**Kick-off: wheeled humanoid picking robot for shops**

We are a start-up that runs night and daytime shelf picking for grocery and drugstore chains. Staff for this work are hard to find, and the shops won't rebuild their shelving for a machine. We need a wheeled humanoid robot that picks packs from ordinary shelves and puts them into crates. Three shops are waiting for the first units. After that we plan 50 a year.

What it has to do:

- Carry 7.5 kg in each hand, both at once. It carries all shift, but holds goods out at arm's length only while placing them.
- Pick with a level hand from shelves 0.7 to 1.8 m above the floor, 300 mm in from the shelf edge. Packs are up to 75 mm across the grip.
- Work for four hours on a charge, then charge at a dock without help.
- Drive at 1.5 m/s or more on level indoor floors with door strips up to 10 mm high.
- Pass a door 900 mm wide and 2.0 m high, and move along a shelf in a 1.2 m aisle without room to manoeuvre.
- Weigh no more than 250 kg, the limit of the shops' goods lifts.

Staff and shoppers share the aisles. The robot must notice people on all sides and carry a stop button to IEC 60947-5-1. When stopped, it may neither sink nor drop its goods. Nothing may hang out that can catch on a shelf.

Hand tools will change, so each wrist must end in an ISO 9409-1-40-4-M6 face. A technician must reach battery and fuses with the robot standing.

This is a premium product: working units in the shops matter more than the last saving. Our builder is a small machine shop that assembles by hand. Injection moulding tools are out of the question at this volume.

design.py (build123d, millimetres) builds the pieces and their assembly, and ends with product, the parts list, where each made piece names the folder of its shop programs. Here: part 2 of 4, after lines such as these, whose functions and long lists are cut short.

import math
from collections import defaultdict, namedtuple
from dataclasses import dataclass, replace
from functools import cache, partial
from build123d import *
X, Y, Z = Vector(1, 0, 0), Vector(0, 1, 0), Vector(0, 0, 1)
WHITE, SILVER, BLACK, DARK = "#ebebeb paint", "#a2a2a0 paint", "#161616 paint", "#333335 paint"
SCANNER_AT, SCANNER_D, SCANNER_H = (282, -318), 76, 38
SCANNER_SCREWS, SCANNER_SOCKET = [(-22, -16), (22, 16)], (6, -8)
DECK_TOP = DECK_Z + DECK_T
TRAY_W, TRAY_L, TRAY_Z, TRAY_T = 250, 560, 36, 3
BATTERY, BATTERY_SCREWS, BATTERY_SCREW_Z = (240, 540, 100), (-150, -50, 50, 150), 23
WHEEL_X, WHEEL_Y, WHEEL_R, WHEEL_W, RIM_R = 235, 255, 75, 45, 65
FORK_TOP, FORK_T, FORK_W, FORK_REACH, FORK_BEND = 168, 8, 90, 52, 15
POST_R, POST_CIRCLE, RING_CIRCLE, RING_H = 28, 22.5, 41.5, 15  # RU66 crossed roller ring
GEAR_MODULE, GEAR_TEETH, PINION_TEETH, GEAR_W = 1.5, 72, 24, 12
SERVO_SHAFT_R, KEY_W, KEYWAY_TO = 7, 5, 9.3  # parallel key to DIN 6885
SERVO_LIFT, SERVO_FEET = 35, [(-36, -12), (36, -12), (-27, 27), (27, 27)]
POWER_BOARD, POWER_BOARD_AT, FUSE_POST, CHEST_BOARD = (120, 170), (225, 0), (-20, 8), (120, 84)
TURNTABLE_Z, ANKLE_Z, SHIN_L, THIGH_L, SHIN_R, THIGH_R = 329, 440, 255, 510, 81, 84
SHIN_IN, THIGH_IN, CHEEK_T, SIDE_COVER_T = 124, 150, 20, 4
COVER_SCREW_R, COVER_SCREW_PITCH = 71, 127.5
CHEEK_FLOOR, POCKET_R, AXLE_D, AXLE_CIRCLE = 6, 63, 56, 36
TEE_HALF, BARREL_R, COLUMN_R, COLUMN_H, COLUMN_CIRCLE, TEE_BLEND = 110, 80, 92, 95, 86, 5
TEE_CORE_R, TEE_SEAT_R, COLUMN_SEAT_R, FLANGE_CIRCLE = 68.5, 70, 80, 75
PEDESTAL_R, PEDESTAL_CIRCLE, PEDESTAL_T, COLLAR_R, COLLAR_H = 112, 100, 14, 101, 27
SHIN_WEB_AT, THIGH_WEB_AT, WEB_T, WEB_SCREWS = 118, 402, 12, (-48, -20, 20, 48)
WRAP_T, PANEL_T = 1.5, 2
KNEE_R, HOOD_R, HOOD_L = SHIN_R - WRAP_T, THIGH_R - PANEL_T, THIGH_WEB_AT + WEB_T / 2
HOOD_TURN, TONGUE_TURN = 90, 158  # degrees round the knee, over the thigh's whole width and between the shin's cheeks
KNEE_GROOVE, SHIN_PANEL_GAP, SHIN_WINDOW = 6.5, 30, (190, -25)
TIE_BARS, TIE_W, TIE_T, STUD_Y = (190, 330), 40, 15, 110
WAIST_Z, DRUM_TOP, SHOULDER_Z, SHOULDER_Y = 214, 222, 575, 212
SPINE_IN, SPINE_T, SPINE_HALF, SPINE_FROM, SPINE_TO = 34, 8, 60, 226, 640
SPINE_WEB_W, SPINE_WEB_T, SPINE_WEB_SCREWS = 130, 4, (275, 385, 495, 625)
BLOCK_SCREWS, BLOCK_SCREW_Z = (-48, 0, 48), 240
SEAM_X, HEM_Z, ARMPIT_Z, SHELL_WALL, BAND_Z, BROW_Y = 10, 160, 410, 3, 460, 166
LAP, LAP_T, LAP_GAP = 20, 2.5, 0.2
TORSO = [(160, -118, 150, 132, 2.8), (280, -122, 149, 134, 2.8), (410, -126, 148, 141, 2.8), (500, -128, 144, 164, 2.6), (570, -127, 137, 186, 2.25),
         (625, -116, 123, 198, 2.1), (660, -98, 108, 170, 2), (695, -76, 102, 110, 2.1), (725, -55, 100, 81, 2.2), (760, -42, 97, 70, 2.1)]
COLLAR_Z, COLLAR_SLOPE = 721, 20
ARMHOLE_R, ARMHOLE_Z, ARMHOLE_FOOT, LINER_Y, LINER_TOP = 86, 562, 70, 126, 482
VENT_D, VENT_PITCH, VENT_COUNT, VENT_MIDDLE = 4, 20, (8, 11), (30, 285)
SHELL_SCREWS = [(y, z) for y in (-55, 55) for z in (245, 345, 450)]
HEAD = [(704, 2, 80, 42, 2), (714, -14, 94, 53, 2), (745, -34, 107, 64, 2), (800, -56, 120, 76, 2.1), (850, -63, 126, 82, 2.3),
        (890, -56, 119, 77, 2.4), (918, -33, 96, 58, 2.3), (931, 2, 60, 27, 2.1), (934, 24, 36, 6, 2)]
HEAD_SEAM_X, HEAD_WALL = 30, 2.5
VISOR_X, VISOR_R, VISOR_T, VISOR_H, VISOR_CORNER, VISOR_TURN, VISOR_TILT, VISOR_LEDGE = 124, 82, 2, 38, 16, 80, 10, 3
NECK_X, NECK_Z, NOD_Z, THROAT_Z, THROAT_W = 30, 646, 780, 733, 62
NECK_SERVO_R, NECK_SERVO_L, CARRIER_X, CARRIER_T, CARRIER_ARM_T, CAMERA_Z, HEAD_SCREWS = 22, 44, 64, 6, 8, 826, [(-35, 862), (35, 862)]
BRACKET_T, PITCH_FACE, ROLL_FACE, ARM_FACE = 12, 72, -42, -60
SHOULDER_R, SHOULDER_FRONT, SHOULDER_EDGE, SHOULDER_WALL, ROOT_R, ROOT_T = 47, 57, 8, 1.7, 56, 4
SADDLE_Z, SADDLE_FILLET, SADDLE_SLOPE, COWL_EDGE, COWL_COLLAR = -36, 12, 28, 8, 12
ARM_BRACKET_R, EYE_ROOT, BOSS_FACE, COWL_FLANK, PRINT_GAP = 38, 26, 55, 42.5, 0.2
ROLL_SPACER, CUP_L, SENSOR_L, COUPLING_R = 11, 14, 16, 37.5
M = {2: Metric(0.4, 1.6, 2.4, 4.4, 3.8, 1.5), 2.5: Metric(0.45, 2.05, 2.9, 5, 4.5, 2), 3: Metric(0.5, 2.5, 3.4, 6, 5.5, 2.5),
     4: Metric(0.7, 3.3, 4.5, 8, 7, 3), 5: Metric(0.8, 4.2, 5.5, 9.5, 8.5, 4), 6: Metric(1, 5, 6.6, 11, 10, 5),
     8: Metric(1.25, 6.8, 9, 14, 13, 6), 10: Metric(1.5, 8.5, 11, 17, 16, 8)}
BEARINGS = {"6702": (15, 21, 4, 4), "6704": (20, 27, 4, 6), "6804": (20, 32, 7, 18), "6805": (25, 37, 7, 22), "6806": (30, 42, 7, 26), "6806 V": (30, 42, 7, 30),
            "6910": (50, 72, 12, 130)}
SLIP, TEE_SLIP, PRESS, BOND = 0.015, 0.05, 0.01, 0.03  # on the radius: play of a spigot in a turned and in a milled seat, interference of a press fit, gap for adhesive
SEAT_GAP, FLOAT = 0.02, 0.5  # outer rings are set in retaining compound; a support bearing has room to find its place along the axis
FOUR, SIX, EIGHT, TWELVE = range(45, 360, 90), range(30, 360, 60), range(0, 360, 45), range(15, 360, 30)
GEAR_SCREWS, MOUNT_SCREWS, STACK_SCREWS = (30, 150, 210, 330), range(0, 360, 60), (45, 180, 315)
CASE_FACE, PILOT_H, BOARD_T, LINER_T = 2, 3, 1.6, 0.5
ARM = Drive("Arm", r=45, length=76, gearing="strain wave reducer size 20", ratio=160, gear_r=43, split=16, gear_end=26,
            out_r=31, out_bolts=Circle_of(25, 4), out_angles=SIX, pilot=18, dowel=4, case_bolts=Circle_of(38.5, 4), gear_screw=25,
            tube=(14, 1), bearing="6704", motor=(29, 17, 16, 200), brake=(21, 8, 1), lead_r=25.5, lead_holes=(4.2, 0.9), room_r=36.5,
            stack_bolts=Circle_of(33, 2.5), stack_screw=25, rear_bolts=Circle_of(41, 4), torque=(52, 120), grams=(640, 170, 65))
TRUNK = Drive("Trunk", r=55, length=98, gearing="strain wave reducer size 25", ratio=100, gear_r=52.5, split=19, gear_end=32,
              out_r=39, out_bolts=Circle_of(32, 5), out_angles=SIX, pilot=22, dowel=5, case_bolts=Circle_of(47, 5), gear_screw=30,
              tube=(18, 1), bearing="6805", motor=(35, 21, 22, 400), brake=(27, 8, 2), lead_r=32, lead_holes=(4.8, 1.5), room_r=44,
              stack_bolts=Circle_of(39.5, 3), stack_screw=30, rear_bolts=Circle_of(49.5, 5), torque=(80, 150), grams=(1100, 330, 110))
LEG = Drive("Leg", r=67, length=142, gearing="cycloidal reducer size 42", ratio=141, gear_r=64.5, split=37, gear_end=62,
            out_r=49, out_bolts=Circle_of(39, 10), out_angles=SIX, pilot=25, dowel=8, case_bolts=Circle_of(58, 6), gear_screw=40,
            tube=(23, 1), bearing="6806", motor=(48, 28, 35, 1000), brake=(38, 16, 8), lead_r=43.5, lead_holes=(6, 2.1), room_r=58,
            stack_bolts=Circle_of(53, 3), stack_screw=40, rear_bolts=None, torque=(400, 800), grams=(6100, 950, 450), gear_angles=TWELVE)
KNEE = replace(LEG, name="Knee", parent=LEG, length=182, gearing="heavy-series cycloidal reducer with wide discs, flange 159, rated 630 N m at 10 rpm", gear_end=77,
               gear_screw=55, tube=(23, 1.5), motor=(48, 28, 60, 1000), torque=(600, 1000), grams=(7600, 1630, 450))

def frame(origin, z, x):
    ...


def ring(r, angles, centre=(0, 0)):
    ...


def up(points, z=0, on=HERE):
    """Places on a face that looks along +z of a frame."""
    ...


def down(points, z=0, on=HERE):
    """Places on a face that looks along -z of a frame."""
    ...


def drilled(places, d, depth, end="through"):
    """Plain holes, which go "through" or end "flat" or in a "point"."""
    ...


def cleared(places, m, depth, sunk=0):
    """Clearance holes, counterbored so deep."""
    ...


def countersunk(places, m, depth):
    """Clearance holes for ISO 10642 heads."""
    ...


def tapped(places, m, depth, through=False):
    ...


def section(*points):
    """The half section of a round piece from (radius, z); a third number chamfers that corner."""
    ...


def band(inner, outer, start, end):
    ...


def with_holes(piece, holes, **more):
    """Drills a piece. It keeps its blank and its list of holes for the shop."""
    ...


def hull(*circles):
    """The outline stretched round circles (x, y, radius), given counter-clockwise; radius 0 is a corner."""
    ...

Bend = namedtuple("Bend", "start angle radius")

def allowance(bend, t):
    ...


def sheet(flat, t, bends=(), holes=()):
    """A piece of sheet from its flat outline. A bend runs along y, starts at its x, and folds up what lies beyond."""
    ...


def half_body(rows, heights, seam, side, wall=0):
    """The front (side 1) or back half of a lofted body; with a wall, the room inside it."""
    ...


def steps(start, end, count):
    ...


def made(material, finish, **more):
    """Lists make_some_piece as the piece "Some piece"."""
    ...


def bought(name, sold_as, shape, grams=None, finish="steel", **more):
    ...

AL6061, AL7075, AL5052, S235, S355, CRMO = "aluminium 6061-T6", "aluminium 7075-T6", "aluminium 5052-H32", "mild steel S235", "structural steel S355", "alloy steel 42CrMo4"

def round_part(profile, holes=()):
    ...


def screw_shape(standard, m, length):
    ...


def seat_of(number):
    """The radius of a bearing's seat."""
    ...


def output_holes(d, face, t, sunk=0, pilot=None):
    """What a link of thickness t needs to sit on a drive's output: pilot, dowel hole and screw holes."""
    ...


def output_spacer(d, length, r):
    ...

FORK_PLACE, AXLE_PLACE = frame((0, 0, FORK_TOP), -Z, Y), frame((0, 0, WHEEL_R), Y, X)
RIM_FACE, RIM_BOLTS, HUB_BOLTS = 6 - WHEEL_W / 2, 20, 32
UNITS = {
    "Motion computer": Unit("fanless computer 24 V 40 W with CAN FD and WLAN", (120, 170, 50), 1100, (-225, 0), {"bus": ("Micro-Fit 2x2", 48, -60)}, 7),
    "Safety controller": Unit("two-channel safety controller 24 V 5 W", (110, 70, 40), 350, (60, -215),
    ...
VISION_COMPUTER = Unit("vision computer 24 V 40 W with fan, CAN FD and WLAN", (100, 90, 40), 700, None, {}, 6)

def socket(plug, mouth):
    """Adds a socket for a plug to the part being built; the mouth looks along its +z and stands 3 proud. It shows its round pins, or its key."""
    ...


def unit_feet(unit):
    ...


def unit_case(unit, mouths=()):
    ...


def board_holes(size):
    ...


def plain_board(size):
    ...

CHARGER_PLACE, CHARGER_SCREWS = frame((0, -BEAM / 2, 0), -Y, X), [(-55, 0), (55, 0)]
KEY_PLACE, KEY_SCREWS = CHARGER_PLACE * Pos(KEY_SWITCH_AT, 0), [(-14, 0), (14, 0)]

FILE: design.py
@made(AL6061, "aluminium")
def make_wheel_rim():
    with BuildPart() as piece:
        revolve(section((10, -WHEEL_W / 2), (RIM_R, -WHEEL_W / 2, 1), (RIM_R, WHEEL_W / 2, 1), (RIM_R - 5, WHEEL_W / 2, 0.5), (RIM_R - 5, RIM_FACE, 4), (10, RIM_FACE, 0.5)))
    return with_holes(piece, cleared(down(ring(RIM_BOLTS, FOUR), -WHEEL_W / 2), 6, 6))


WHEEL_LEAD, HALF_TOOTH = Pos(0, 38, WHEEL_R + 43), Rot(0, 0, 180 / PINION_TEETH)
BATTERY_PLACE = Pos((TRAY_W - BATTERY[0]) / 2, 0, TRAY_Z + TRAY_T)
BATTERY_FIXINGS = [frame((BATTERY[0] / 2, y, BATTERY_SCREW_Z), X, Y) for y in BATTERY_SCREWS]
SERVO_MOUTHS = {"in": frame((0, 34, 60), Y, X), "out": frame((0, -34, 60), -Y, X)}
BATTERY_MOUTHS = {name: (plug, Pos(x, y, BATTERY[2] + 3)) for name, plug, x, y in (("main", "XT60", -75, 258), ("logic", "XT30", 65, 258))}
BATTERY_MOUTHS |= {name: (plug, frame((-BATTERY[0] / 2 - 3, y, 80), -X, Y)) for name, plug, y in (("charge", "XT60", 0), ("switch", "Micro-Fit 2x1", -36))}


def wheel_drive_case():
    with BuildPart() as piece:
        revolve(section((0, 2), (27.03, 2), (27.03, -3), (29, -3), (29, -7), (27.03, -7), (27.03, RIM_FACE + 4), (40, RIM_FACE + 4, 2), (40, FORK_REACH, 1),
                        (10 - SLIP, FORK_REACH), (10 - SLIP, FORK_REACH + 4, 0.5), (0, FORK_REACH + 4)))
        with Locations(AXLE_PLACE.inverse() * WHEEL_LEAD):
            Cylinder(6, 6, align=(Align.CENTER, Align.CENTER, Align.MAX))
    return with_holes(piece, tapped(up(ring(HUB_BOLTS, FOUR), FORK_REACH), 6, 14))


def wheel_drive_output():
    return round_part(section((0, RIM_FACE - 4), (10 - SLIP, RIM_FACE - 4, 0.5), (10 - SLIP, RIM_FACE), (27, RIM_FACE), (27, -6.97), (28.9, -6.97), (28.9, -3.03), (27, -3.03), (27, 1.9), (0, 1.9)),
                      tapped(down(ring(RIM_BOLTS, FOUR), RIM_FACE), 6, 12))


def steering_servo():
    with BuildPart() as piece:
        with BuildSketch():
            for x, y in SERVO_FEET:
                SlotCenterPoint((x / 2, y / 2), (x, y), 14)
        extrude(amount=4)
        revolve(section((0, 0), (31, 0), (31, 80, 2), (0, 80)))
        revolve(section((0, 0), (9.03, 0), (9.03, 8), (14, 8), (14, 14), (0, 14)), mode=Mode.SUBTRACT)
        for mouth in SERVO_MOUTHS.values():
            socket("Mini-Fit 2x3", mouth)
    return with_holes(piece, cleared(up(SERVO_FEET, 4), 5, 4))


def steering_shaft():
    end, r = RING_H + 2 - SERVO_LIFT, SERVO_SHAFT_R - SEAT_GAP
    with BuildPart() as piece:
        revolve(section((0, end), (r, end, 0.5), (r, end + GEAR_W), (9, end + GEAR_W), (9, 8.03), (13.9, 8.03), (13.9, 13.97), (0, 13.97)))
        with Locations(Pos(0, 0, end + 1) * HALF_TOOTH):
            Box(KEYWAY_TO - 0.3, KEY_W - 2 * SLIP, GEAR_W - 2, align=(Align.MIN, Align.CENTER, Align.MIN))
    return piece.part


def battery():
    with BuildPart() as piece:
        with BuildSketch():
            Rectangle(*BATTERY[:2])
        extrude(amount=BATTERY[2])
        fillet(piece.edges(), 4)
        for plug, mouth in BATTERY_MOUTHS.values():
            socket(plug, mouth)
    return with_holes(piece, tapped(BATTERY_FIXINGS, 6, 12))


SCANNER_MOUTH = Pos(*SCANNER_SOCKET, 3)


def scanner():
    r = SCANNER_D / 2
    with BuildPart() as piece:
        revolve(section((0, -SCANNER_H), (r, -SCANNER_H, 3), (r, -13), (r - 1, -13), (r - 1, -11), (r, -11), (r, 0), (0, 0)))
        socket("Micro-Fit 2x2", SCANNER_MOUTH)
    return with_holes(piece, tapped(up(SCANNER_SCREWS), 4, 8))


def charging_contacts():
    with BuildPart() as piece:
        with BuildSketch():
            RectangleRounded(130, 28, 4)
        extrude(amount=36)
        with Locations((0, 0, 36)), GridLocations(50, 0, 2, 1):
            Box(36, 18, 4)
    return with_holes(piece, cleared(up(CHARGER_SCREWS, 36), 4, 36, 29))


def key_switch():
    with BuildPart() as piece:
        with BuildSketch():
            RectangleRounded(37, 24, 4)
        extrude(amount=4)
        revolve(section((0, -25), (8, -25), (8, 0), (9.5, 0), (9.5, 8, 1), (0, 8)))
        with Locations((0, 0, 8)):
            Box(2, 8, 12, mode=Mode.SUBTRACT)
    return with_holes(piece, cleared(up(KEY_SCREWS, 4), 4, 4))


BUTTON_MOUTH = frame((-6, 0, -32.5), -X, Y)


def stop_button():
    with BuildPart() as piece:
        revolve(section((0, -28), (11, -28), (11, 0), (14, 0), (14, 5), (9, 5), (9, 11), (20, 11, 1), (20, 16), (16, 19.5), (8, 21.5), (0, 22)))
        socket("Micro-Fit 2x2", BUTTON_MOUTH)
    return piece.part


def nut(bore, flats, height):
    with BuildPart() as piece:
        with BuildSketch():
            RegularPolygon(flats / 2, 6, major_radius=False)
            Circle(bore / 2, mode=Mode.SUBTRACT)
        extrude(amount=height)
    return piece.part


WHEEL_DRIVE = "wheel drive 48 V 400 W: servo motor, planetary gearbox 12:1, brake and controller"
STEERING_SERVO = "steering servo 48 V 150 W with planetary gearbox 16:1, multi-turn absolute encoder and controller"
SLEWING_RING, STOP_BUTTON = "crossed roller slewing bearing RU66, 35 x 95 x 15", "emergency stop switch 22 mm with red head, two break contacts, 24 V 2 A, with socket"
bought("Wheel drive", WHEEL_DRIVE, wheel_drive_case, 1700, "black paint")
bought("Wheel drive output", WHEEL_DRIVE, wheel_drive_output, 330)
bought("Tyre", "polyurethane tyre band 150 x 45, bore 130", lambda: round_part(section((RIM_R + BOND, -WHEEL_W / 2), (WHEEL_R, -WHEEL_W / 2, 3), (WHEEL_R, WHEEL_W / 2, 3), (RIM_R + BOND, WHEEL_W / 2))),
       235, "black rubber", material="rubber")
bought("Steering servo", STEERING_SERVO, steering_servo, 950, "black paint")
bought("Steering servo shaft", STEERING_SERVO, steering_shaft, 70)
bought("Slewing bearing outer ring", SLEWING_RING, lambda: round_part(section((30.04, 0), (47.5, 0, 0.5), (47.5, RING_H, 0.5), (30.04, RING_H), (30.04, 11), (33.54, 7.5), (30.04, 4)),
                                                                      cleared(up(ring(RING_CIRCLE, MOUNT_SCREWS), RING_H), 4, RING_H, 4.5)), 420)
bought("Slewing bearing inner ring", SLEWING_RING, lambda: round_part(section((17.5, 0, 0.6), (30, 0), (30, 4), (33.5, 7.5), (30, 11), (30, RING_H), (17.5, RING_H, 0.6)),
                                                                      cleared(up(ring(POST_CIRCLE, SIX), RING_H), 4, RING_H)), 200)
bought("Battery", "lithium-ion battery pack 48 V 60 Ah in a steel case with blind threads, with protection, thermistors, fused outlets and switch input", battery, 28000, "dark blue paint")
bought("Laser scanner", "safety laser scanner 270 degrees, 24 V 4 W", scanner, 280, "#8c8c8c paint")
bought("Charging contacts", "charging contact block 58 V 25 A with leads", charging_contacts, 220, "black plastic")
bought("Key switch", "key switch 60 V 1 A on a flange, with leads", key_switch, 40, "black plastic")
bought("Stop button", STOP_BUTTON, stop_button, 45, "#c41e1e plastic",
       threads=[{"male": True, "d": 22, "pitch": 1, "from": [0, 0, 0], "to": [0, 0, -28]}])
bought("Stop button nut", "panel nut M22 x 1", partial(nut, 22, 28, 5), 6, "black plastic", threads=[{"male": False, "d": 22, "pitch": 1, "from": [0, 0, 0], "to": [0, 0, 5]}])
for title, unit in UNITS.items():
    bought(title, unit.sold_as, partial(unit_case, unit), unit.grams, "yellow plastic" if title == "Safety controller" else "dark grey paint")


# Leg. A cheek lies flat: x along its link, z from its inner face outward.

TEE_DRIVE, TEE_LID = frame((0, SHIN_IN, 0), -Y, X), frame((0, -TEE_HALF, 0), -Y, X)
PEDESTAL_TOP, COLLAR_T = TURNTABLE_Z - 14, ANKLE_Z - COLUMN_H - TURNTABLE_Z


@made(AL6061, "black paint")
def make_pedestal():
    with BuildPart() as piece:
        revolve(section((TEE_SEAT_R, DECK_TOP - 4, 0.5), (BARREL_R, DECK_TOP - 4, 1), (BARREL_R, DECK_TOP), (PEDESTAL_R, DECK_TOP, 0.5), (PEDESTAL_R, DECK_TOP + PEDESTAL_T, 1),
                        (BARREL_R + 2, DECK_TOP + PEDESTAL_T, 5), (BARREL_R + 2, PEDESTAL_TOP, 0.5), (TEE_SEAT_R, PEDESTAL_TOP, 0.8)))
    return with_holes(piece, cleared(down(ring(PEDESTAL_CIRCLE, TWELVE), DECK_TOP), 6, PEDESTAL_T) + tapped(up(ring(FLANGE_CIRCLE, TWELVE), PEDESTAL_TOP), 5, 12))


COLLAR_FACE = frame((0, 0, 0), -Z, Y)


@made(AL6061, "#707070 paint")
def make_foot_collar():
    with BuildPart() as piece:
        revolve(section((LEG.pilot / 2, 0, 0.5), (COLLAR_R, 0, 1), (COLLAR_R, COLLAR_H, 1), (COLUMN_R + 1.5, COLLAR_H, 1), (COLUMN_R + 1.5, COLLAR_T), (LEG.pilot / 2, COLLAR_T, 2)))
    scallops = drilled(up(ring(COLLAR_R - 5, range(15, 360, 30)), COLLAR_H), 22, COLLAR_H - COLLAR_T - 1, "flat")
    return with_holes(piece, output_holes(LEG, COLLAR_FACE, COLLAR_T)[1:] + cleared(down(ring(COLUMN_CIRCLE, EIGHT)), 6, COLLAR_T, 7) + scallops)


def tee_form(barrel_r, column_r, half, height, blend=0):
    """A barrel along y and a column along z that tapers into it."""
    with BuildPart() as piece:
        Cylinder(barrel_r, 2 * half, rotation=(90, 0, -90))
        revolve(section((0, -25), (barrel_r - 14, -25), (column_r, 55), (column_r, height), (0, height)).rotate(Axis.Z, 90))
        if blend:
            fillet(piece.edges().filter_by(GeomType.BSPLINE), blend)
    return piece.part


@made("aluminium A356", SILVER)
def make_leg_tee():
    """Ankle and hip housing."""
    outside, core = tee_form(BARREL_R, COLUMN_R, TEE_HALF, COLUMN_H, TEE_BLEND), tee_form(TEE_CORE_R, COLUMN_SEAT_R - 1.5, TEE_HALF + 1, COLUMN_H + 1)
    ends = [frame((0, side * TEE_HALF, 0), side * Y, X) for side in (-1, 1)]
    with BuildPart() as piece:
        add(outside)
        add(core, mode=Mode.SUBTRACT)
        with Locations(*ends):
            Cylinder(TEE_SEAT_R + TEE_SLIP, 14, mode=Mode.SUBTRACT)
        with Locations((0, 0, COLUMN_H)):
            Cylinder(COLUMN_SEAT_R, 12, mode=Mode.SUBTRACT)
    holes = tapped([p for end in ends for p in up(ring(FLANGE_CIRCLE, TWELVE), 0, end)], 5, 12) + tapped(up(ring(COLUMN_CIRCLE, EIGHT), COLUMN_H), 6, 13)
    access = drilled(down(ring(LEG.out_bolts.r, MOUNT_SCREWS), -BARREL_R), 18, 34, "flat")  # for the turntable's screws
    return with_holes(piece, holes + access)


def bearing_lid(length):
    """Closes the tee's right end and holds the support bearing."""
    seat, floor = seat_of("6910"), length - 17 - FLOAT
    hollow = [(TEE_SEAT_R - 6, floor - 3, 3), (TEE_SEAT_R - 6, -6, 0.5), (TEE_SEAT_R - SLIP, -6, 0.8)]
    inner = [(seat - 3, floor - 3), *hollow] if floor > 0 else [(seat - 3, -6), hollow[-1]]
    with BuildPart() as piece:
        revolve(section(*inner, (TEE_SEAT_R - SLIP, 0), (BARREL_R + 0.5, 0, 0.4), (BARREL_R + 0.5, length), (seat, length, 0.8), (seat, floor), (seat - 3, floor)))
    return with_holes(piece, cleared(up(ring(FLANGE_CIRCLE, TWELVE[::2]), length), 5, length, length - 7))


@made(AL6061, SILVER)
def make_ankle_lid():
    return bearing_lid(SHIN_IN - TEE_HALF - 1)


@made(AL6061, SILVER)
def make_hip_lid():
    return bearing_lid(THIGH_IN - TEE_HALF - 1)


@made(AL7075, "aluminium")
def make_knee_spacer():
    return output_spacer(KNEE, THIGH_IN - SHIN_IN - CASE_FACE, KNEE.out_r)


@made(AL6061, SILVER)
def make_hip_spacer():
    return output_spacer(LEG, THIGH_IN - SHIN_IN, BARREL_R)


@made(CRMO, "blackened steel")
def make_support_axle():
    """Hollow: the bus runs through it."""
    journal = BEARINGS["6910"][0] / 2 + 0.005
    with BuildPart() as piece:
        revolve(section((19, 4, 3), (AXLE_CIRCLE + 7, 4, 0.5), (AXLE_CIRCLE + 7, 0), (AXLE_D / 2 - SLIP, 0), (AXLE_D / 2 - SLIP, -12, 0.5), (journal, -12), (journal, -24, 0.8), (19, -24, 2)))
    return with_holes(piece, cleared(up(ring(AXLE_CIRCLE, FOUR), 4), 5, 4))


def cover_screws(length):
    along = [k * COVER_SCREW_PITCH for k in range(round(length / COVER_SCREW_PITCH) + 1)]
    return [(-COVER_SCREW_R, 0), (length + COVER_SCREW_R, 0), *[(x, side * COVER_SCREW_R) for x in along for side in (-1, 1)]]


def tie_screws(top):
    return [(x + dx, top * (HOOD_R - TIE_T / 2)) for x in TIE_BARS for dx in (-11, 11)]


def cheek_face(x):
    return frame((x, 0, 0), -Z, X)


def shin_outline():
    return hull((0, 0, SHIN_R), (SHIN_L, 0, KNEE_R))


def grooved_shin(top):
    """The thigh's hood runs into the groove as the leg straightens. top: the side of a cheek on which the hood lies."""
    with BuildSketch() as grooved:
        add(shin_outline())
        with BuildLine():
            path = CenterArc((SHIN_L, 0), KNEE_R + KNEE_GROOVE / 2, top * 80, top * (HOOD_TURN + 11))
        SlotArc(path, KNEE_GROOVE, mode=Mode.SUBTRACT)
        fillet(grooved.vertices().sort_by_distance((SHIN_L - SHIN_PANEL_GAP, top * KNEE_R, 0))[0], 2)
    return grooved.sketch


def thigh_outline(top=0):
    """With a top, it is rebated there to let the hood lie flush."""
    rebate = 14
    with BuildSketch() as outline:
        add(hull((0, 0, THIGH_R), (THIGH_L, 0, THIGH_R)))
        if top:
            with BuildLine():
                path = CenterArc((0, 0), HOOD_R + rebate / 2, top * 90, top * HOOD_TURN)
            SlotArc(path, rebate, mode=Mode.SUBTRACT)
            with Locations((HOOD_L / 2, top * (HOOD_R + rebate / 2))):
                SlotCenterToCenter(HOOD_L, rebate, mode=Mode.SUBTRACT)
    return outline.sketch


def cheek(outline, length, pocket, web, bores, holes, window=None, grooved=None):
    """pocket: from, to. bores: x, diameter, depth."""
    with BuildPart() as piece:
        extrude(outline, CHEEK_T, dir=Z)
        with BuildSketch(Plane.XY.offset(CHEEK_FLOOR)), Locations((sum(pocket) / 2, 0)):
            RectangleRounded(pocket[1] - pocket[0], 2 * POCKET_R, 40)
        extrude(amount=CHEEK_T, mode=Mode.SUBTRACT)
        for x, d, depth in bores:
            with Locations((x, 0, CHEEK_T)):
                Hole(d / 2, depth)
        if window:
            with BuildSketch(), Locations(window):
                SlotOverall(30, 22)
            extrude(amount=CHEEK_FLOOR, mode=Mode.SUBTRACT)
        plain = piece.part
        if grooved:
            extrude(grooved, CHEEK_T, dir=Z, mode=Mode.INTERSECT)
    holes = holes + tapped(up(cover_screws(length), CHEEK_T), 3, 8) + cleared(up([(web, y) for y in WEB_SCREWS], CHEEK_FLOOR), 6, CHEEK_FLOOR)
    return with_holes(piece, holes, plain=plain)


def axle_holes(*along):
    return [hole for x in along for hole in tapped(up(ring(AXLE_CIRCLE, FOUR, (x, 0)), CHEEK_FLOOR), 5, CHEEK_FLOOR, True)]


@made(AL7075, SILVER)
def make_shin_drive_cheek():
    holes = output_holes(LEG, cheek_face(0), CHEEK_T, 10.5) + tapped(up(ring(FLANGE_CIRCLE, TWELVE, (SHIN_L, 0)), CHEEK_T), 5, CHEEK_T, True)
    return cheek(shin_outline(), SHIN_L, (60, 154), SHIN_WEB_AT, [(SHIN_L, 2 * LEG.out_r + 4, CHEEK_T)], holes, grooved=grooved_shin(-1))


@made(AL7075, SILVER)
def make_shin_cable_cheek():
    _, outside, width, _ = BEARINGS["6910"]
    bores = [(0, AXLE_D, CHEEK_T), (SHIN_L, 2 * seat_of("6910"), width + FLOAT), (SHIN_L, outside - 6, CHEEK_T)]
    return cheek(shin_outline(), SHIN_L, (-48, 206), SHIN_WEB_AT, bores, axle_holes(0), SHIN_WINDOW, grooved_shin(1))


@made(AL7075, SILVER)
def make_thigh_drive_cheek():
    holes = [hole for x in (0, THIGH_L) for hole in output_holes(LEG, cheek_face(x), CHEEK_T, 10.5)]
    return cheek(thigh_outline(-1), THIGH_L, (60, THIGH_L - 60), THIGH_WEB_AT, [], holes + cleared(up(tie_screws(-1), CHEEK_T), 5, CHEEK_T, 10))


@made(AL7075, SILVER)
def make_thigh_cable_cheek():
    holes = axle_holes(0, THIGH_L) + cleared(up(tie_screws(1), CHEEK_T), 5, CHEEK_T, 10)
    return cheek(thigh_outline(1), THIGH_L, (-48, THIGH_L + 48), THIGH_WEB_AT, [(x, AXLE_D, CHEEK_T) for x in (0, THIGH_L)], holes)


def side_cover(outline, length, grooved=None):
    with BuildPart() as piece:
        extrude(outline, SIDE_COVER_T, dir=Z)
        fillet(piece.faces().sort_by(Axis.Z)[-1].edges(), 3)
        if grooved:
            with Locations((length, 0)):
                Hole(LEG.out_r + 2)
        plain = piece.part
        if grooved:
            extrude(grooved, SIDE_COVER_T, dir=Z, mode=Mode.INTERSECT)
    return with_holes(piece, countersunk(up(cover_screws(length), SIDE_COVER_T), 3, SIDE_COVER_T), plain=plain)


@made(AL6061, SILVER)
def make_right_shin_cover():
    return side_cover(shin_outline(), SHIN_L, grooved_shin(1))


@made(AL6061, SILVER)
def make_left_shin_cover():
    right = make_right_shin_cover()
    with BuildPart() as piece:
        mirror(right.blank, Plane.XZ)
    return with_holes(piece, right.holes, plain=right.plain)


@made(AL6061, SILVER)
def make_thigh_cover():
    return side_cover(thigh_outline(), THIGH_L)


WRAP_SCREWS = (-80, 80)


def bulkhead(half, height, window=None, holes=()):
    """x across the link's depth, y from cheek to cheek."""
    with BuildPart() as piece:
        with BuildSketch():
            Rectangle(height, 2 * half)
            if window:
                RectangleRounded(*window, 20, mode=Mode.SUBTRACT)
        extrude(amount=WEB_T / 2, both=True)
    ends = [frame((x, side * half, 0), side * Y, X) for side in (-1, 1) for x in WEB_SCREWS]
    return with_holes(piece, tapped(ends, 6, 16) + list(holes))


@made(AL6061, SILVER)
def make_shin_bulkhead():
    return bulkhead(SHIN_IN, 2 * KNEE_R, (100, 180), tapped([frame((side * KNEE_R, y, 0), side * X, Y) for side in (-1, 1) for y in WRAP_SCREWS], 4, 10))


@made(AL6061, SILVER)
def make_thigh_bulkhead():
    return bulkhead(THIGH_IN, 2 * HOOD_R)


WRAP_FROM = SHIN_WEB_AT - 10


@made(AL5052, SILVER)
def make_shin_wrap():
    """Closes the hollow of the knee. Its rolled end is wider, and hooks over the cheeks."""
    bend = Bend(SHIN_L - WRAP_FROM, 178, KNEE_R)
    with BuildSketch() as flat:
        Rectangle(bend.start, 2 * SHIN_IN - 1, align=(Align.MIN, Align.CENTER))
        with Locations((bend.start, 0)):
            Rectangle(allowance(bend, WRAP_T), 2 * (SHIN_IN + CHEEK_T) - 1, align=(Align.MIN, Align.CENTER))
        with Locations(*[(SHIN_WEB_AT - WRAP_FROM, y) for y in WRAP_SCREWS]):
            Circle(M[4].clear / 2, mode=Mode.SUBTRACT)
    return sheet(flat.sketch, WRAP_T, [bend])


@made(AL5052, SILVER)
def make_shin_panel():
    with BuildSketch() as flat:
        RectangleRounded(SHIN_L - SHIN_PANEL_GAP - WRAP_FROM, 2 * SHIN_IN - 1, 2, align=(Align.MIN, Align.CENTER))
        with Locations(*[(SHIN_WEB_AT - WRAP_FROM, y) for y in WRAP_SCREWS]):
            Circle(M[4].clear / 2, mode=Mode.SUBTRACT)
    return sheet(flat.sketch, PANEL_T)


@made(AL6061, SILVER)
def make_tie_bar():
    with BuildPart() as piece:
        Box(TIE_W, 2 * THIGH_IN, TIE_T)
    ends = [frame((x, side * THIGH_IN, 0), side * Y, X) for side in (-1, 1) for x in (-11, 11)]
    return with_holes(piece, tapped(ends, 5, 12) + cleared(up([(0, -STUD_Y), (0, STUD_Y)], TIE_T / 2), 4, TIE_T))


STUDS = [(HOOD_L - x, side * STUD_Y) for x in TIE_BARS for side in (-1, 1)]


@made(AL5052, SILVER)
def make_thigh_hood():
    """One sheet from the hip over the thigh and round the knee, held from below by flush clinch studs. x runs toward the knee."""
    bend, wide, narrow = Bend(HOOD_L, TONGUE_TURN, HOOD_R), 2 * (THIGH_IN + CHEEK_T) - 0.6, 2 * SHIN_IN - 3
    turns = ((wide, HOOD_TURN), (narrow, TONGUE_TURN))
    with BuildSketch() as flat:
        for width, angle in turns:
            Rectangle(HOOD_L + allowance(bend._replace(angle=angle), PANEL_T), width, align=(Align.MIN, Align.CENTER))
    with BuildPart() as piece:
        Box(HOOD_L, wide, PANEL_T, align=(Align.MIN, Align.CENTER, Align.MIN))
        for width, angle in turns:
            with BuildSketch(Plane.YZ.offset(HOOD_L)):
                Rectangle(width, PANEL_T, align=(Align.CENTER, Align.MIN))
            revolve(axis=Axis((HOOD_L, 0, THIGH_R), -Y), revolution_arc=angle)
    return with_holes(piece, drilled(down(STUDS), 4, PANEL_T), flat=flat.sketch, thickness=PANEL_T, bends=[bend])


bought("Clinch stud", "STUD M4x25", lambda: round_part(section((0, 0), (2, 0), (2, 25, 0.45), (0, 25))), finish=SILVER)  # its head is painted with the hood
bought("Cover screw", "ISO10642 M3x10", partial(screw_shape, "ISO10642", 3, 10), finish=SILVER)  # with a painted head
bought("Nut M4", "ISO4032 M4", partial(nut, 4, 7, 3.2), finish="zinc steel")


# Waist and torso, in the hip's frame.

WAIST_FACE = frame((0, 0, WAIST_Z), -Z, Y)
DRUM_FLANGE, BLOCK_TOP = 20, 254


@made(AL6061, SILVER)
def make_waist_drum():
    bore, ceiling = COLUMN_SEAT_R - 3, WAIST_Z - CASE_FACE
    with BuildPart() as piece:
        revolve(section((bore, COLUMN_H - 4, 0.5), (COLUMN_SEAT_R - TEE_SLIP, COLUMN_H - 4, 0.8), (COLUMN_SEAT_R - TEE_SLIP, COLUMN_H), (COLUMN_R, COLUMN_H), (COLUMN_R, DRUM_TOP, 1),
                        (TRUNK.out_r + 1, DRUM_TOP), (TRUNK.out_r + 1, ceiling, 0.5), (bore, ceiling, 5)))
    slits = drilled(up(ring(COLUMN_CIRCLE, EIGHT), DRUM_TOP), 14, DRUM_TOP - COLUMN_H - DRUM_FLANGE, "flat")
    return with_holes(piece, slits + cleared(down(ring(COLUMN_CIRCLE, EIGHT), COLUMN_H), 6, DRUM_FLANGE)
                      + cleared(down(ring(TRUNK.case_bolts.r, MOUNT_SCREWS), WAIST_Z - DRUM_TOP, WAIST_FACE), 5, DRUM_TOP - ceiling, 5.5))


BLOCK_SIDES = [frame((x, side * SPINE_IN, BLOCK_SCREW_Z), side * Y, X) for side in (-1, 1) for x in BLOCK_SCREWS]


@made(AL7075, "aluminium")
def make_waist_block():
    with BuildPart() as piece:
        with BuildSketch(Plane.XY.offset(SPINE_FROM)):
            RectangleRounded(2 * SPINE_HALF - 1, 2 * SPINE_IN, 2)
        extrude(amount=BLOCK_TOP - SPINE_FROM)
        with BuildSketch(Plane.XY.offset(WAIST_Z)):
            Circle(TRUNK.out_r)
            Rectangle(2 * SPINE_HALF, 2 * SPINE_IN, mode=Mode.INTERSECT)
        extrude(amount=SPINE_FROM - WAIST_Z)
    return with_holes(piece, output_holes(TRUNK, WAIST_FACE, BLOCK_TOP - WAIST_Z, 20) + tapped(BLOCK_SIDES, 8, 14))


def shoulder_case(side):
    return frame((0, side * (SHOULDER_Y - PITCH_FACE), SHOULDER_Z), -side * Y, -side * Z)


DECK_SCREWS = (-45, 45)

@made(AL6061, "aluminium")
def make_spine_plate():
    """x forward, y up from the hip."""
    with BuildSketch() as flat:
        with Locations((0, (SPINE_FROM + SPINE_TO) / 2)):
            Rectangle(2 * SPINE_HALF, SPINE_TO - SPINE_FROM)
        with Locations((0, SHOULDER_Z)):
            SlotOverall(89, 61, mode=Mode.SUBTRACT)
        with Locations((0, 330), (0, 450)):
            RectangleRounded(70, 90, 20, mode=Mode.SUBTRACT)
    edges = [frame((side * SPINE_HALF, z, SPINE_T / 2), side * X, Y) for side in (-1, 1) for z in SPINE_WEB_SCREWS] + [frame((x, SPINE_TO, SPINE_T / 2), Y, X) for x in DECK_SCREWS]
    return sheet(flat.sketch, SPINE_T, holes=tapped(edges, 4, 10) + cleared(up(ring(TRUNK.rear_bolts.r, FOUR, (0, SHOULDER_Z)), SPINE_T), 5, SPINE_T)
                 + cleared(up([(x, BLOCK_SCREW_Z) for x in BLOCK_SCREWS], SPINE_T), 8, SPINE_T))


WEB_FIXINGS = [(side * (SPINE_IN + SPINE_T / 2), z) for side in (-1, 1) for z in SPINE_WEB_SCREWS]
CHEST_BOARD_AT, VISION_AT, WEB_WINDOWS = (0, 397), (0, 565), (295, 475)
VISION_MOUTHS = {"bus": ("Micro-Fit 2x2", frame((-30, -48, 22), -Y, X)), "camera": ("SMA", frame((0, -48, 22), -Y, X))}


@made(AL6061, "aluminium")
def make_spine_web():
    """x across the body, y up from the hip."""
    t = SPINE_WEB_T
    with BuildSketch() as flat:
        with Locations((0, (SPINE_FROM + SPINE_TO) / 2)):
            RectangleRounded(SPINE_WEB_W, SPINE_TO - SPINE_FROM, 8)
        with Locations(*[(0, z) for z in WEB_WINDOWS]):
            RectangleRounded(56, 50, 12, mode=Mode.SUBTRACT)
        with Locations(*WEB_FIXINGS):
            Circle(M[4].clear / 2, mode=Mode.SUBTRACT)
    return sheet(flat.sketch, t, holes=tapped(up(SHELL_SCREWS, t) + up(unit_feet(VISION_COMPUTER), t, Pos(*VISION_AT)), 4, t, True)
                 + tapped(up(board_holes(CHEST_BOARD), t, Pos(*CHEST_BOARD_AT)), 3, t, True))


@made("FR4", "green")
def make_chest_board():
    return plain_board(CHEST_BOARD)


@cache
def torso_skin(side, wall=0):
    return half_body(TORSO, steps(HEM_Z - bool(wall), TORSO[-1][0] + bool(wall), 24), SEAM_X, side, wall)


def armhole(flank):
    return Solid.extrude(Plane.XZ.offset(-flank * 70) * hull((ARMHOLE_FOOT, ARMPIT_Z, 0), (0, ARMHOLE_Z, ARMHOLE_R), (-ARMHOLE_FOOT, ARMPIT_Z, 0)), Y * flank * 200)


def lap(side):
    """The tongue on a lower shell, to which the upper one is bonded."""
    slices = [torso_skin(side, wall) & Pos(0, 0, BAND_Z + z) * Box(400, 400, LAP) for wall, z in ((SHELL_WALL / 2, -LAP / 2), (SHELL_WALL + LAP_GAP, LAP / 2))]
    with BuildPart() as tongue:
        add(slices)
        add(torso_skin(side, SHELL_WALL + LAP_GAP + LAP_T), mode=Mode.SUBTRACT)
        split(bisect_by=Plane.YZ.offset(side * (ARMHOLE_R - 2)), keep=Keep.TOP if side > 0 else Keep.BOTTOM)
    return tongue.part


def lower_shell(side):
    """The vest is printed of tough, ABS-like resin in sections, which are bonded over a lap and filled before painting"""
    screws = [frame((side * (SPINE_HALF + SPINE_WEB_T), y, z), side * X, Y) for y, z in SHELL_SCREWS]
    reach, tongue = ARMHOLE_FOOT - 1 - side * SEAM_X, lap(side)
    with BuildPart() as room:
        add(torso_skin(side, SHELL_WALL))
        with Locations(*screws):
            Cylinder(7.5, 120, align=(Align.CENTER, Align.CENTER, Align.MIN), mode=Mode.SUBTRACT)
        with BuildSketch(Plane.XY.offset(HEM_Z - 2)):
            Rectangle(400, 400)
            Circle(COLUMN_R + 4, mode=Mode.SUBTRACT)
        extrude(amount=SHELL_WALL + 2, mode=Mode.SUBTRACT)
        with Locations((0, 0, ARMPIT_Z)), GridLocations(0, 2 * LINER_Y + 40, 1, 2):
            Box(300, 40, 2 * SHELL_WALL, mode=Mode.SUBTRACT)
    with BuildPart() as piece:
        add(torso_skin(side))
        split(bisect_by=Plane.XY.offset(BAND_Z), keep=Keep.BOTTOM)
        add([room.part, armhole(-1), armhole(1)], mode=Mode.SUBTRACT)
        add(tongue)
        with Locations((SEAM_X + side * reach / 2, 0, ARMPIT_Z)), GridLocations(0, 2 * LINER_Y + SHELL_WALL, 1, 2):
            Box(reach, SHELL_WALL, LINER_TOP - ARMPIT_Z, align=(Align.CENTER, Align.CENTER, Align.MIN))
        with BuildSketch(mode=Mode.PRIVATE) as vents, Locations(VENT_MIDDLE), GridLocations(VENT_PITCH, VENT_PITCH, *VENT_COUNT), Locations(Rot(0, 0, 90)):
            Circle(VENT_D / 2)
        for flank in (-1, 1):
            extrude([Plane.XZ.offset(flank * 90) * vent for vent in vents.faces() if side * (vent.center().X - SEAM_X) > 0], 70, dir=-flank * Y, mode=Mode.SUBTRACT)
    return with_holes(piece, drilled([p * Pos(0, 0, 104) for p in screws], 10, 100, "flat") + cleared([p * Pos(0, 0, 4) for p in screws], 4, 4))


def upper_shell(side):
    with BuildPart() as piece:
        add(torso_skin(side))
        with Locations((0, 0, BAND_Z)):
            Box(400, 2 * BROW_Y, 400, align=(Align.CENTER, Align.CENTER, Align.MIN), mode=Mode.INTERSECT)
        add([torso_skin(side, SHELL_WALL), armhole(-1), armhole(1)], mode=Mode.SUBTRACT)
        split(bisect_by=Plane(Pos(SEAM_X, 0, COLLAR_Z) * Rot(0, COLLAR_SLOPE, 0)), keep=Keep.BOTTOM)
    return piece.part


def shoulder_brow(flank):
    """The arch over an armhole."""
    halves = [torso_skin(side) & Pos(0, flank * (BROW_Y + 50), SHOULDER_Z) * Box(400, 100, 400) for side in (-1, 1)]
    with BuildPart() as piece:
        add(halves)
        add(armhole(flank), mode=Mode.SUBTRACT)
    return piece.part


@made("PA12", WHITE)
def make_right_shoulder_brow():
    return shoulder_brow(-1)


@made("PA12", WHITE)
def make_left_shoulder_brow():
    return shoulder_brow(1)


@made("resin", WHITE)
def make_chest_shell():
    return upper_shell(1)


@made("resin", WHITE)
def make_belly_shell():
    return lower_shell(1)


@made("resin", WHITE)
def make_upper_back_shell():
    return upper_shell(-1)


@made("resin", WHITE)
def make_lower_back_shell():
    return lower_shell(-1)


# Neck and head.

NECK_T, NECK_BEND, NECK_OUT, NECK_CASE, NECK_BOSS = 6, 10, 10, 18, 6
YAW_FACE, NOD_FACE = frame((NECK_X, 0, NECK_Z), -Z, X), frame((NECK_X, NECK_SERVO_L / 2, NOD_Z), -Y, X)
NECK_BRACKET_PLACE = frame((NECK_X, 0, NECK_Z), Z, Y)
NECK_DECK_SCREWS = [(x, side * (SPINE_IN + SPINE_T / 2)) for x in DECK_SCREWS for side in (-1, 1)]
NECK_MOUTHS = {name: frame((-NECK_SERVO_R - 3, 0, z), -X, Y) for name, z in (("in", 22), ("out", 36))}
CAMERA_PLACE, CAMERA_SCREWS = frame((CARRIER_X + CARRIER_T, 0, CAMERA_Z), X, Y), [(-22.5, 0), (22.5, 0)]
CAMERA_MOUTH = frame((0, 0, -3), -Z, X)


@made(AL6061, "black paint")
def make_neck_deck():
    with BuildSketch() as flat:
        RectangleRounded(2 * SPINE_HALF - 1, 2 * (SPINE_IN + SPINE_T) + 8, 5)
        with Locations((NECK_X, 0)):
            Circle(14, mode=Mode.SUBTRACT)
        with Locations(*NECK_DECK_SCREWS):
            Circle(M[4].clear / 2, mode=Mode.SUBTRACT)
    return sheet(flat.sketch, SPINE_WEB_T, holes=countersunk(up(ring(NECK_CASE, FOUR, (NECK_X, 0)), SPINE_WEB_T), 3, SPINE_WEB_T))


@made(S355, "black paint")
def make_neck_bracket():
    bend = Bend(NECK_SERVO_L / 2 - NECK_BEND, 90, NECK_BEND)
    bent = bend.start + allowance(bend, NECK_T)
    eye = (bent + NOD_Z - NECK_Z - NECK_T - bend.radius, 0)
    upright = hull((bent + 35, 14, 0), (*eye, 15), (bent + 35, 31, 0))
    with BuildSketch() as flat:
        Circle(15)
        # Cranked back to let the chin pass.
        Polygon((0, -10), (bent + 11, -10), (bent + 35, 14), (bent + 35, 31), (bent + 26, 31), (bent + 5, 10), (0, 10), align=None)
        add(upright)
    nod = NECK_BRACKET_PLACE.inverse() * NOD_FACE
    both = lambda spots: down(spots) + down(spots, -NECK_T, nod)
    return sheet(flat.sketch, NECK_T, [bend], cleared(both(ring(NECK_OUT, FOUR)), 3, NECK_T) + drilled(both([(0, 0)]), 10, NECK_T))


@made("PA12", "black plastic")
def make_camera_carrier():
    side = -NECK_SERVO_L / 2
    arm = hull((NECK_X, NOD_Z, NECK_SERVO_R + 1), (CARRIER_X + 2, CAMERA_Z - 18, 0), (CARRIER_X + 2, CAMERA_Z - 6, 0), (CARRIER_X - 25, CAMERA_Z - 6, 0))
    with BuildPart() as piece:
        extrude(Plane.XZ.offset(-side) * arm, CARRIER_ARM_T, dir=-Y)
        with BuildSketch(Plane.YZ.offset(CARRIER_X)), Locations((0, CAMERA_Z + 13)):
            RectangleRounded(90, 64, 8)
        extrude(amount=CARRIER_T)
        with BuildSketch(Plane.XY.offset(CAMERA_Z - 14)):
            Polygon((CARRIER_X - 25, side), (CARRIER_X, side), (CARRIER_X, 30), align=None)
        extrude(amount=3)
    plate, hub = Plane.YZ.offset(CARRIER_X + CARRIER_T).location, NOD_FACE * Pos(0, 0, NECK_SERVO_L + CARRIER_ARM_T)
    return with_holes(piece, cleared(up(ring(NECK_CASE, FOUR), 0, hub), 3, CARRIER_ARM_T) + cleared(up(HEAD_SCREWS, 0, plate) + up(CAMERA_SCREWS, 0, CAMERA_PLACE), 3, CARRIER_T)
                      + drilled([CAMERA_PLACE], 18, CARRIER_T) + drilled([hub], 12, CARRIER_ARM_T))


def head_shell(side, post_from, holes, rim=None, window=()):
    """Half of the head, with two posts that meet the camera carrier."""
    low, high = HEAD[0][0], HEAD[-1][0]
    rising = lambda a, b: [a + (b - a) * math.sin(t) for t in steps(0, math.pi / 2, 20)]
    outside, inside = half_body(HEAD, rising(low, high), HEAD_SEAM_X, side), half_body(HEAD, rising(low - 1, high - 5), HEAD_SEAM_X, side, HEAD_WALL)
    with BuildPart() as room:
        add(inside)
        with BuildSketch(Plane.YZ.offset(post_from)), Locations(*HEAD_SCREWS):
            Circle(5.5)
        extrude(amount=side * 160, mode=Mode.SUBTRACT)
        if rim:
            add(rim, mode=Mode.SUBTRACT)
    with BuildPart() as piece:
        add(outside)
        add([room.part, *window], mode=Mode.SUBTRACT)
        with Locations(Pos(NECK_X, 0, THROAT_Z) * Rot(0, 12, 0)):
            Box(200, THROAT_W, 60, align=(Align.CENTER, Align.CENTER, Align.MAX), mode=Mode.SUBTRACT)
        if side < 0:
            split(bisect_by=Plane(Pos(HEAD_SEAM_X, 0, low + 0.5) * Rot(0, 24, 0)))
            with BuildSketch(Plane.YZ.offset(post_from)), Locations(*HEAD_SCREWS):
                Circle(5.5)
            extrude(amount=HEAD_SEAM_X - post_from)
        else:  # a blunt rim under the jaw
            back, front, half = HEAD[0][1:4]
            with BuildSketch(Plane.XY.offset(low)), Locations(((back + front) / 2, 0)):
                Ellipse((front - back) / 2 + 1, half + 1)
            extrude(amount=6, both=True, mode=Mode.SUBTRACT)
    return with_holes(piece, holes)


VISOR_PLACE = Pos(VISOR_X, 0, CAMERA_Z) * Rot(0, VISOR_TILT, 0) * Pos(-VISOR_R, 0, 0) * Rot(0, 0, -VISOR_TURN / 2)


def visor_form(more, deep, proud=0):
    """The visor's outline, larger by more all round, from a depth under its outer face."""
    half, turn = VISOR_H / 2 + more, math.degrees(more / VISOR_R)
    with BuildPart() as form:
        revolve(band(VISOR_R - deep, VISOR_R + proud, -half, half).rotate(Axis.Z, -turn), revolution_arc=VISOR_TURN + 2 * turn)
        fillet(form.edges().filter_by(GeomType.LINE).filter_by(Plane.XY), VISOR_CORNER + more)
    return form


@made("acrylic", "#161616 plastic")
def make_visor():
    """The camera's window: neutral grey cast optical sheet, bent hot to one radius. It passes 70% of the light, and looks black before the dark inside."""
    bend = Bend(0, VISOR_TURN, VISOR_R - VISOR_T)
    with BuildSketch() as flat:
        RectangleRounded(allowance(bend, VISOR_T), VISOR_H, VISOR_CORNER, align=(Align.MIN, Align.CENTER))
    return with_holes(visor_form(0, VISOR_T), [], flat=flat.sketch, thickness=VISOR_T, bends=[bend])


@made("PA12", BLACK)
def make_face():
    """The visor lies flush in a rebate, before an opening that clears the camera's field of 87 by 58 degrees."""
    sizes = (VISOR_LEDGE, VISOR_T + HEAD_WALL, 5), (PRINT_GAP, VISOR_T + BOND, 5), (-VISOR_LEDGE, 8, 4)
    rim, *window = (VISOR_PLACE * visor_form(*size).part for size in sizes)
    return head_shell(1, CARRIER_X + CARRIER_T, drilled(down(HEAD_SCREWS, 0, Plane.YZ.offset(CARRIER_X + CARRIER_T).location), 4.1, 9, "flat"), rim, window)


@made("PA12", BLACK)
def make_head_shell():
    post = Plane.YZ.offset(CARRIER_X).location
    return head_shell(-1, CARRIER_X, drilled(down(HEAD_SCREWS, -156, post), 7, 150, "flat") + cleared(down(HEAD_SCREWS, -6, post), 3, 6))


def neck_servo():
    with BuildPart() as piece:
        revolve(section((13.03, NECK_BOSS), (NECK_SERVO_R, NECK_BOSS, 0.5), (NECK_SERVO_R, NECK_SERVO_L, 0.5), (5, NECK_SERVO_L, 1), (5, 16), (14.5, 16), (14.5, 12), (13.03, 12)))
        for mouth in NECK_MOUTHS.values():
            socket("JST PH 4", mouth)
    return with_holes(piece, tapped(down(ring(NECK_CASE, FOUR), NECK_BOSS) + up(ring(NECK_CASE, FOUR), NECK_SERVO_L), 3, 8))


def depth_camera():
    with BuildPart() as piece:
        with BuildSketch():
            SlotOverall(90, 25)
        extrude(amount=25)
        with Locations((-28, 0, 25), (-8, 0, 25), (22, 0, 25), (34, 0, 25)):
            Hole(4, 1.5)
        socket("SMA", CAMERA_MOUTH)
    return with_holes(piece, tapped(down(CAMERA_SCREWS), 3, 6))


NECK_SERVO = "hollow-shaft servo actuator 24 V 30 W, 80:1, with encoder and controller"
bought("Neck servo", NECK_SERVO, neck_servo, 190, "black paint")
bought("Neck servo output", NECK_SERVO, lambda: round_part(section((5, 0, 1), (13, 0), (13, 12.03), (14.4, 12.03), (14.4, 15.97), (5, 15.97)), tapped(down(ring(NECK_OUT, FOUR)), 3, 7)), 40)
bought("Depth camera", "stereo depth camera 90 x 25 x 25, 3 W, power and data over coax", depth_camera, 75, "aluminium")
bought("Vision computer", VISION_COMPUTER.sold_as, partial(unit_case, VISION_COMPUTER, VISION_MOUTHS.values()), VISION_COMPUTER.grams, "dark grey paint")
bought("Insert M3", "INSERT M3x4", lambda: round_part(band(1.5, 2, -4, 0)), finish="brass")  # knurled, and set in epoxy


# Arms. Brackets and yokes are cut from extruded angle.

PITCH_OUT, ROLL_CASE = frame((0, PITCH_FACE, 0), Y, -X), frame((ROLL_FACE, 0, 0), X, Y)
ROLL_OUT, ARM_OUT = frame((ROLL_FACE, 0, 0), X, -Z), frame((0, 0, ARM_FACE), -Z, -X)
BRACKET_BACK = ROLL_FACE - ROLL_SPACER - BRACKET_T
BACK_PLACE, BACK_SCREWS = frame((BRACKET_BACK, 0, 0), -X, -Y), [(-30, -53), (30, -53), (0, 32)]
GROOVE_W, GROOVE_DEPTH, ARM_WAY_Z, BACK_T = 14, 8, ARM_FACE + 6.5, 3
EYE_BACK, FOOT_R = ROLL_FACE + CASE_FACE - BRACKET_T, TRUNK.out_r + 3
SHOULDER_SCREWS = [frame((EYE_BACK, 51, z), -X, Y) for z in (-26, 26)]
# On the outward rim of the arm bracket's foot, for the right arm and the left.
COWL_SCREWS = {out: [Pos(x, 0, ARM_FACE + BRACKET_T / 2) * Rot(0, 0, out * angle) * frame((ARM_BRACKET_R, 0, 0), X, Y) for x, angle in ((-40, 90), (0, 62))] for out in (-1, 1)}


def shoulder_outline(more=0, top=EYE_ROOT):
    """Seen from the front: round about the roll drive, and rising underneath toward the body so that the arm can swing inward."""
    return hull((PITCH_FACE + 1.5 * bool(more), -EYE_ROOT - more, 0), (PITCH_FACE + 1.5 * bool(more), top + more, 0), (0, 0, ARM.r + more))


def shoulder_foot(back, more=0):
    return hull((back, FOOT_R + more, 0), (back, -FOOT_R - more, 0), (0, 0, FOOT_R + more))


@made(AL6061, WHITE)
def make_shoulder_bracket():
    foot, eye = shoulder_foot(EYE_BACK + BRACKET_T), shoulder_outline()
    with BuildPart() as piece:
        extrude(Plane.XZ.offset(-PITCH_FACE) * foot, BRACKET_T, dir=-Y)
        extrude(Plane.YZ.offset(EYE_BACK) * eye, BRACKET_T, dir=X)
        with Locations(ROLL_CASE):
            Hole(ARM.out_r + 1, BRACKET_T)
    holes = output_holes(TRUNK, PITCH_OUT, BRACKET_T) + cleared(down(ring(ARM.case_bolts.r, MOUNT_SCREWS), CASE_FACE - BRACKET_T, ROLL_CASE), 4, BRACKET_T, 4.5)
    return with_holes(piece, holes + cleared(SHOULDER_SCREWS, 3, BRACKET_T, 4))


def bracket_back(r=ARM_BRACKET_R):
    return hull((-r, ARM_FACE, 0), (r, ARM_FACE, 0), (0, 0, r))


def bracket_foot():
    return hull((BRACKET_BACK, ARM_BRACKET_R, 0), (BRACKET_BACK, -ARM_BRACKET_R, 0), (0, 0, ARM_BRACKET_R))


@made(AL6061, WHITE)
def make_arm_bracket():
    foot, back = bracket_foot(), bracket_back()
    with BuildPart() as piece:
        extrude(Plane(BACK_PLACE) * back, BRACKET_T, dir=X)
        extrude(Plane.XY.offset(ARM_FACE) * foot, BRACKET_T, dir=Z)
        with BuildSketch(Plane(BACK_PLACE)):
            SlotCenterPoint((0, ARM_WAY_Z / 2 + 1), (0, 0), GROOVE_W)
        extrude(amount=-GROOVE_DEPTH, mode=Mode.SUBTRACT)
    holes = output_holes(ARM, ROLL_OUT * Pos(0, 0, -ROLL_SPACER), BRACKET_T, 5) + output_holes(ARM, ARM_OUT, BRACKET_T, 4.5) + tapped(up(BACK_SCREWS, 0, BACK_PLACE), 3, 7)
    return with_holes(piece, drilled(up([(0, ARM_WAY_Z)], -GROOVE_DEPTH, BACK_PLACE), 8, -BRACKET_BACK - GROOVE_DEPTH, "point") + holes + tapped(COWL_SCREWS[-1] + COWL_SCREWS[1], 3, 8))


@made(AL5052, WHITE)
def make_bracket_cover():
    return sheet(Sketch([bracket_back()]), BACK_T, holes=countersunk(up(BACK_SCREWS, BACK_T), 3, BACK_T))


def shoulder_form(wall=0):
    """The form of the shoulder's cover, or with a wall the room in it."""
    more, front = SHOULDER_R - ARM.r - wall, SHOULDER_FRONT - wall
    outline, eye, foot = shoulder_outline(more, ARM.r), shoulder_outline(more), shoulder_foot(EYE_BACK, more)
    with BuildPart() as boss:
        extrude(Plane.XZ.offset(-BOSS_FACE - wall) * foot, PITCH_FACE + 1.5 - BOSS_FACE - wall, dir=Y)
        fillet(boss.faces().sort_by(Axis.Y)[0].edges().sort_by(Axis.X)[1:], 5 - wall)
    with BuildPart() as form:
        extrude(Plane.YZ.offset(EYE_BACK + wall) * outline, front - EYE_BACK - wall, dir=X)
        chamfer(form.faces().sort_by(Axis.X)[-1].edges().sort_by(Axis.Y)[:-1], SHOULDER_EDGE - 0.6 * wall)
        fillet([e for e in form.edges().filter_by(Plane.YZ) if e.center().X > 0 and e.center().Y < PITCH_FACE], 6 - wall)
        with BuildSketch():
            Polygon((front, 28), (front - 11, PITCH_FACE + 2), (front + 5, PITCH_FACE + 2), (front + 5, 28), align=None)
        extrude(amount=SHOULDER_R, both=True, mode=Mode.SUBTRACT)
        add(boss.part)
        if wall:
            extrude(Plane.YZ.offset(EYE_BACK) * eye, wall, dir=X)
    return form.part


def shoulder_cover(out):
    """Slides over roll drive and bracket from the front. The disc at its root hides the pitch drive's gear."""
    outside, inside, seats = shoulder_form(), shoulder_form(SHOULDER_WALL), [place * Pos(0, 0, -BRACKET_T) for place in SHOULDER_SCREWS]
    with BuildPart() as room:
        add(inside)
        with BuildSketch(Plane.YZ.offset(EYE_BACK + BRACKET_T)):
            for _, y, z in (seat.position for seat in seats):
                SlotCenterPoint((y, 1.5 * z), (y, z), 9)
        extrude(amount=12, mode=Mode.SUBTRACT)
    with BuildPart() as piece:
        with Locations(PITCH_OUT * Pos(0, 0, 1.5)):
            Cylinder(ROOT_R, ROOT_T, align=(Align.CENTER, Align.CENTER, Align.MAX))
        split(bisect_by=Plane.YZ.offset(EYE_BACK))
        add(outside)
        add(room.part, mode=Mode.SUBTRACT)
        if out > 0:
            mirror(about=Plane.XY, mode=Mode.REPLACE)
    return with_holes(piece, drilled(seats, 4.1, 6, "flat"))


@made("PA12", WHITE)
def make_right_shoulder_cover():
    return shoulder_cover(-1)


@made("PA12", WHITE)
def make_left_shoulder_cover():
    return shoulder_cover(1)


def shoulder_cowl(out):
    """Slides over the arm bracket from the front: a saddle under the shoulder's cover that runs into a collar round the upper arm. Toward the body it is low and flat."""
    r, back, inside, low, swing = SHOULDER_R, BRACKET_BACK - BACK_T, BRACKET_BACK + BRACKET_T, ARM_FACE - 3, SHOULDER_R + 1
    rim = (r + 13) * math.tan(math.radians(SADDLE_SLOPE)) - swing / math.cos(math.radians(SADDLE_SLOPE))
    arch = hull((-r, low, 0), (COWL_FLANK, low, 0), (0, 0, r))
    cradle = hull((0, 0, swing), (r + 13, -swing, 0), (r + 13, 2 * r, 0), (-r - 13, 2 * r, 0), (-r - 13, rim, 0))
    window, foot = bracket_back(ARM_BRACKET_R + PRINT_GAP), bracket_foot()
    with BuildPart() as piece:
        extrude(Plane.YZ.offset(back) * arch, -back, dir=X)
        fillet(piece.faces().sort_by(Axis.X)[0].edges().sort_by(Axis.Z)[1:], COWL_EDGE)
        fillet(piece.faces().sort_by(Axis.Z)[0].edges().sort_by(Axis.X)[:-1], 2)
        with BuildSketch(Plane.XY.offset(ARM_FACE - COWL_COLLAR)):
            Circle(r)
        extrude(amount=r)
        with BuildSketch(Plane.XZ), Locations((inside, SADDLE_Z)):
            RectangleRounded(3 * r, 3 * r, SADDLE_FILLET, align=Align.MIN)
        extrude(amount=r + 1, both=True, mode=Mode.SUBTRACT)
        extrude(Plane.YZ.offset(inside) * cradle, 3 * r, dir=X, mode=Mode.SUBTRACT)
        extrude(Plane(BACK_PLACE).offset(BACK_T) * window, inside - back, dir=X, mode=Mode.SUBTRACT)
        extrude(Plane.XY.offset(ARM_FACE) * foot, BRACKET_T + PRINT_GAP, dir=Z, mode=Mode.SUBTRACT)
        with BuildSketch(Plane.XY.offset(ARM_FACE)):
            add(foot)
            Rectangle(3 * r, 2 * ARM.out_r + 2, mode=Mode.INTERSECT)
        extrude(amount=r, dir=Z, mode=Mode.SUBTRACT)
        with BuildSketch(Plane.XY.offset(ARM_FACE)):
            Circle(ARM.r + 0.5)
        extrude(amount=-COWL_COLLAR, mode=Mode.SUBTRACT)
        with Locations((inside, COWL_FLANK, ARM_FACE + 1.5)):
            Box(2 * r, r, r, align=Align.MIN, mode=Mode.SUBTRACT)
        if out > 0:
            mirror(about=Plane.XZ, mode=Mode.REPLACE)
    return with_holes(piece, cleared([place * Pos(0, 0, r - ARM_BRACKET_R) for place in COWL_SCREWS[out]], 3, r - ARM_BRACKET_R + 1, 4))


@made("PA12", WHITE)
def make_right_shoulder_cowl():
    return shoulder_cowl(-1)


@made("PA12", WHITE)
def make_left_shoulder_cowl():
    return shoulder_cowl(1)


def cross_case(f):
    return frame((0, -f.half - CASE_FACE, 0), Y, Z)


def carrier_case(f):
    """The drive that the limb hangs from."""
    return frame((0, 0, f.top + f.drive.length), -Z, Y)


def cheek_outline(f, top, inset=0):
    """x forward, y up from the cross drive."""
    shoulders = hull((f.neck + 4 - inset, top - inset, 0), (inset - f.neck - 4, top - inset, 0), (0, 0, f.cheek_r - inset))
    with BuildSketch() as outline:
        add(shoulders)
        Rectangle(2 * (f.neck - inset), f.reach, align=(Align.CENTER, Align.MAX))
        with Locations((0, -f.reach)):
            Circle(f.eye_r - inset)
        fillet([v for v in outline.vertices() if v.Y < 0], 14 + inset)
    return outline.sketch


def seat_depth(f, number):
    return min(BEARINGS[number][2], f.wall - 1)


def bearing_seat(f, number):
    """Cut from a cheek's outer face, at z = 0."""
    r, depth = seat_of(number), seat_depth(f, number)
    return Solid.revolve(section((0, 0), (r, 0), (r, -depth), (r - 1, -depth), (r - 1, -f.wall), (0, -f.wall)), 360, Axis.Z)
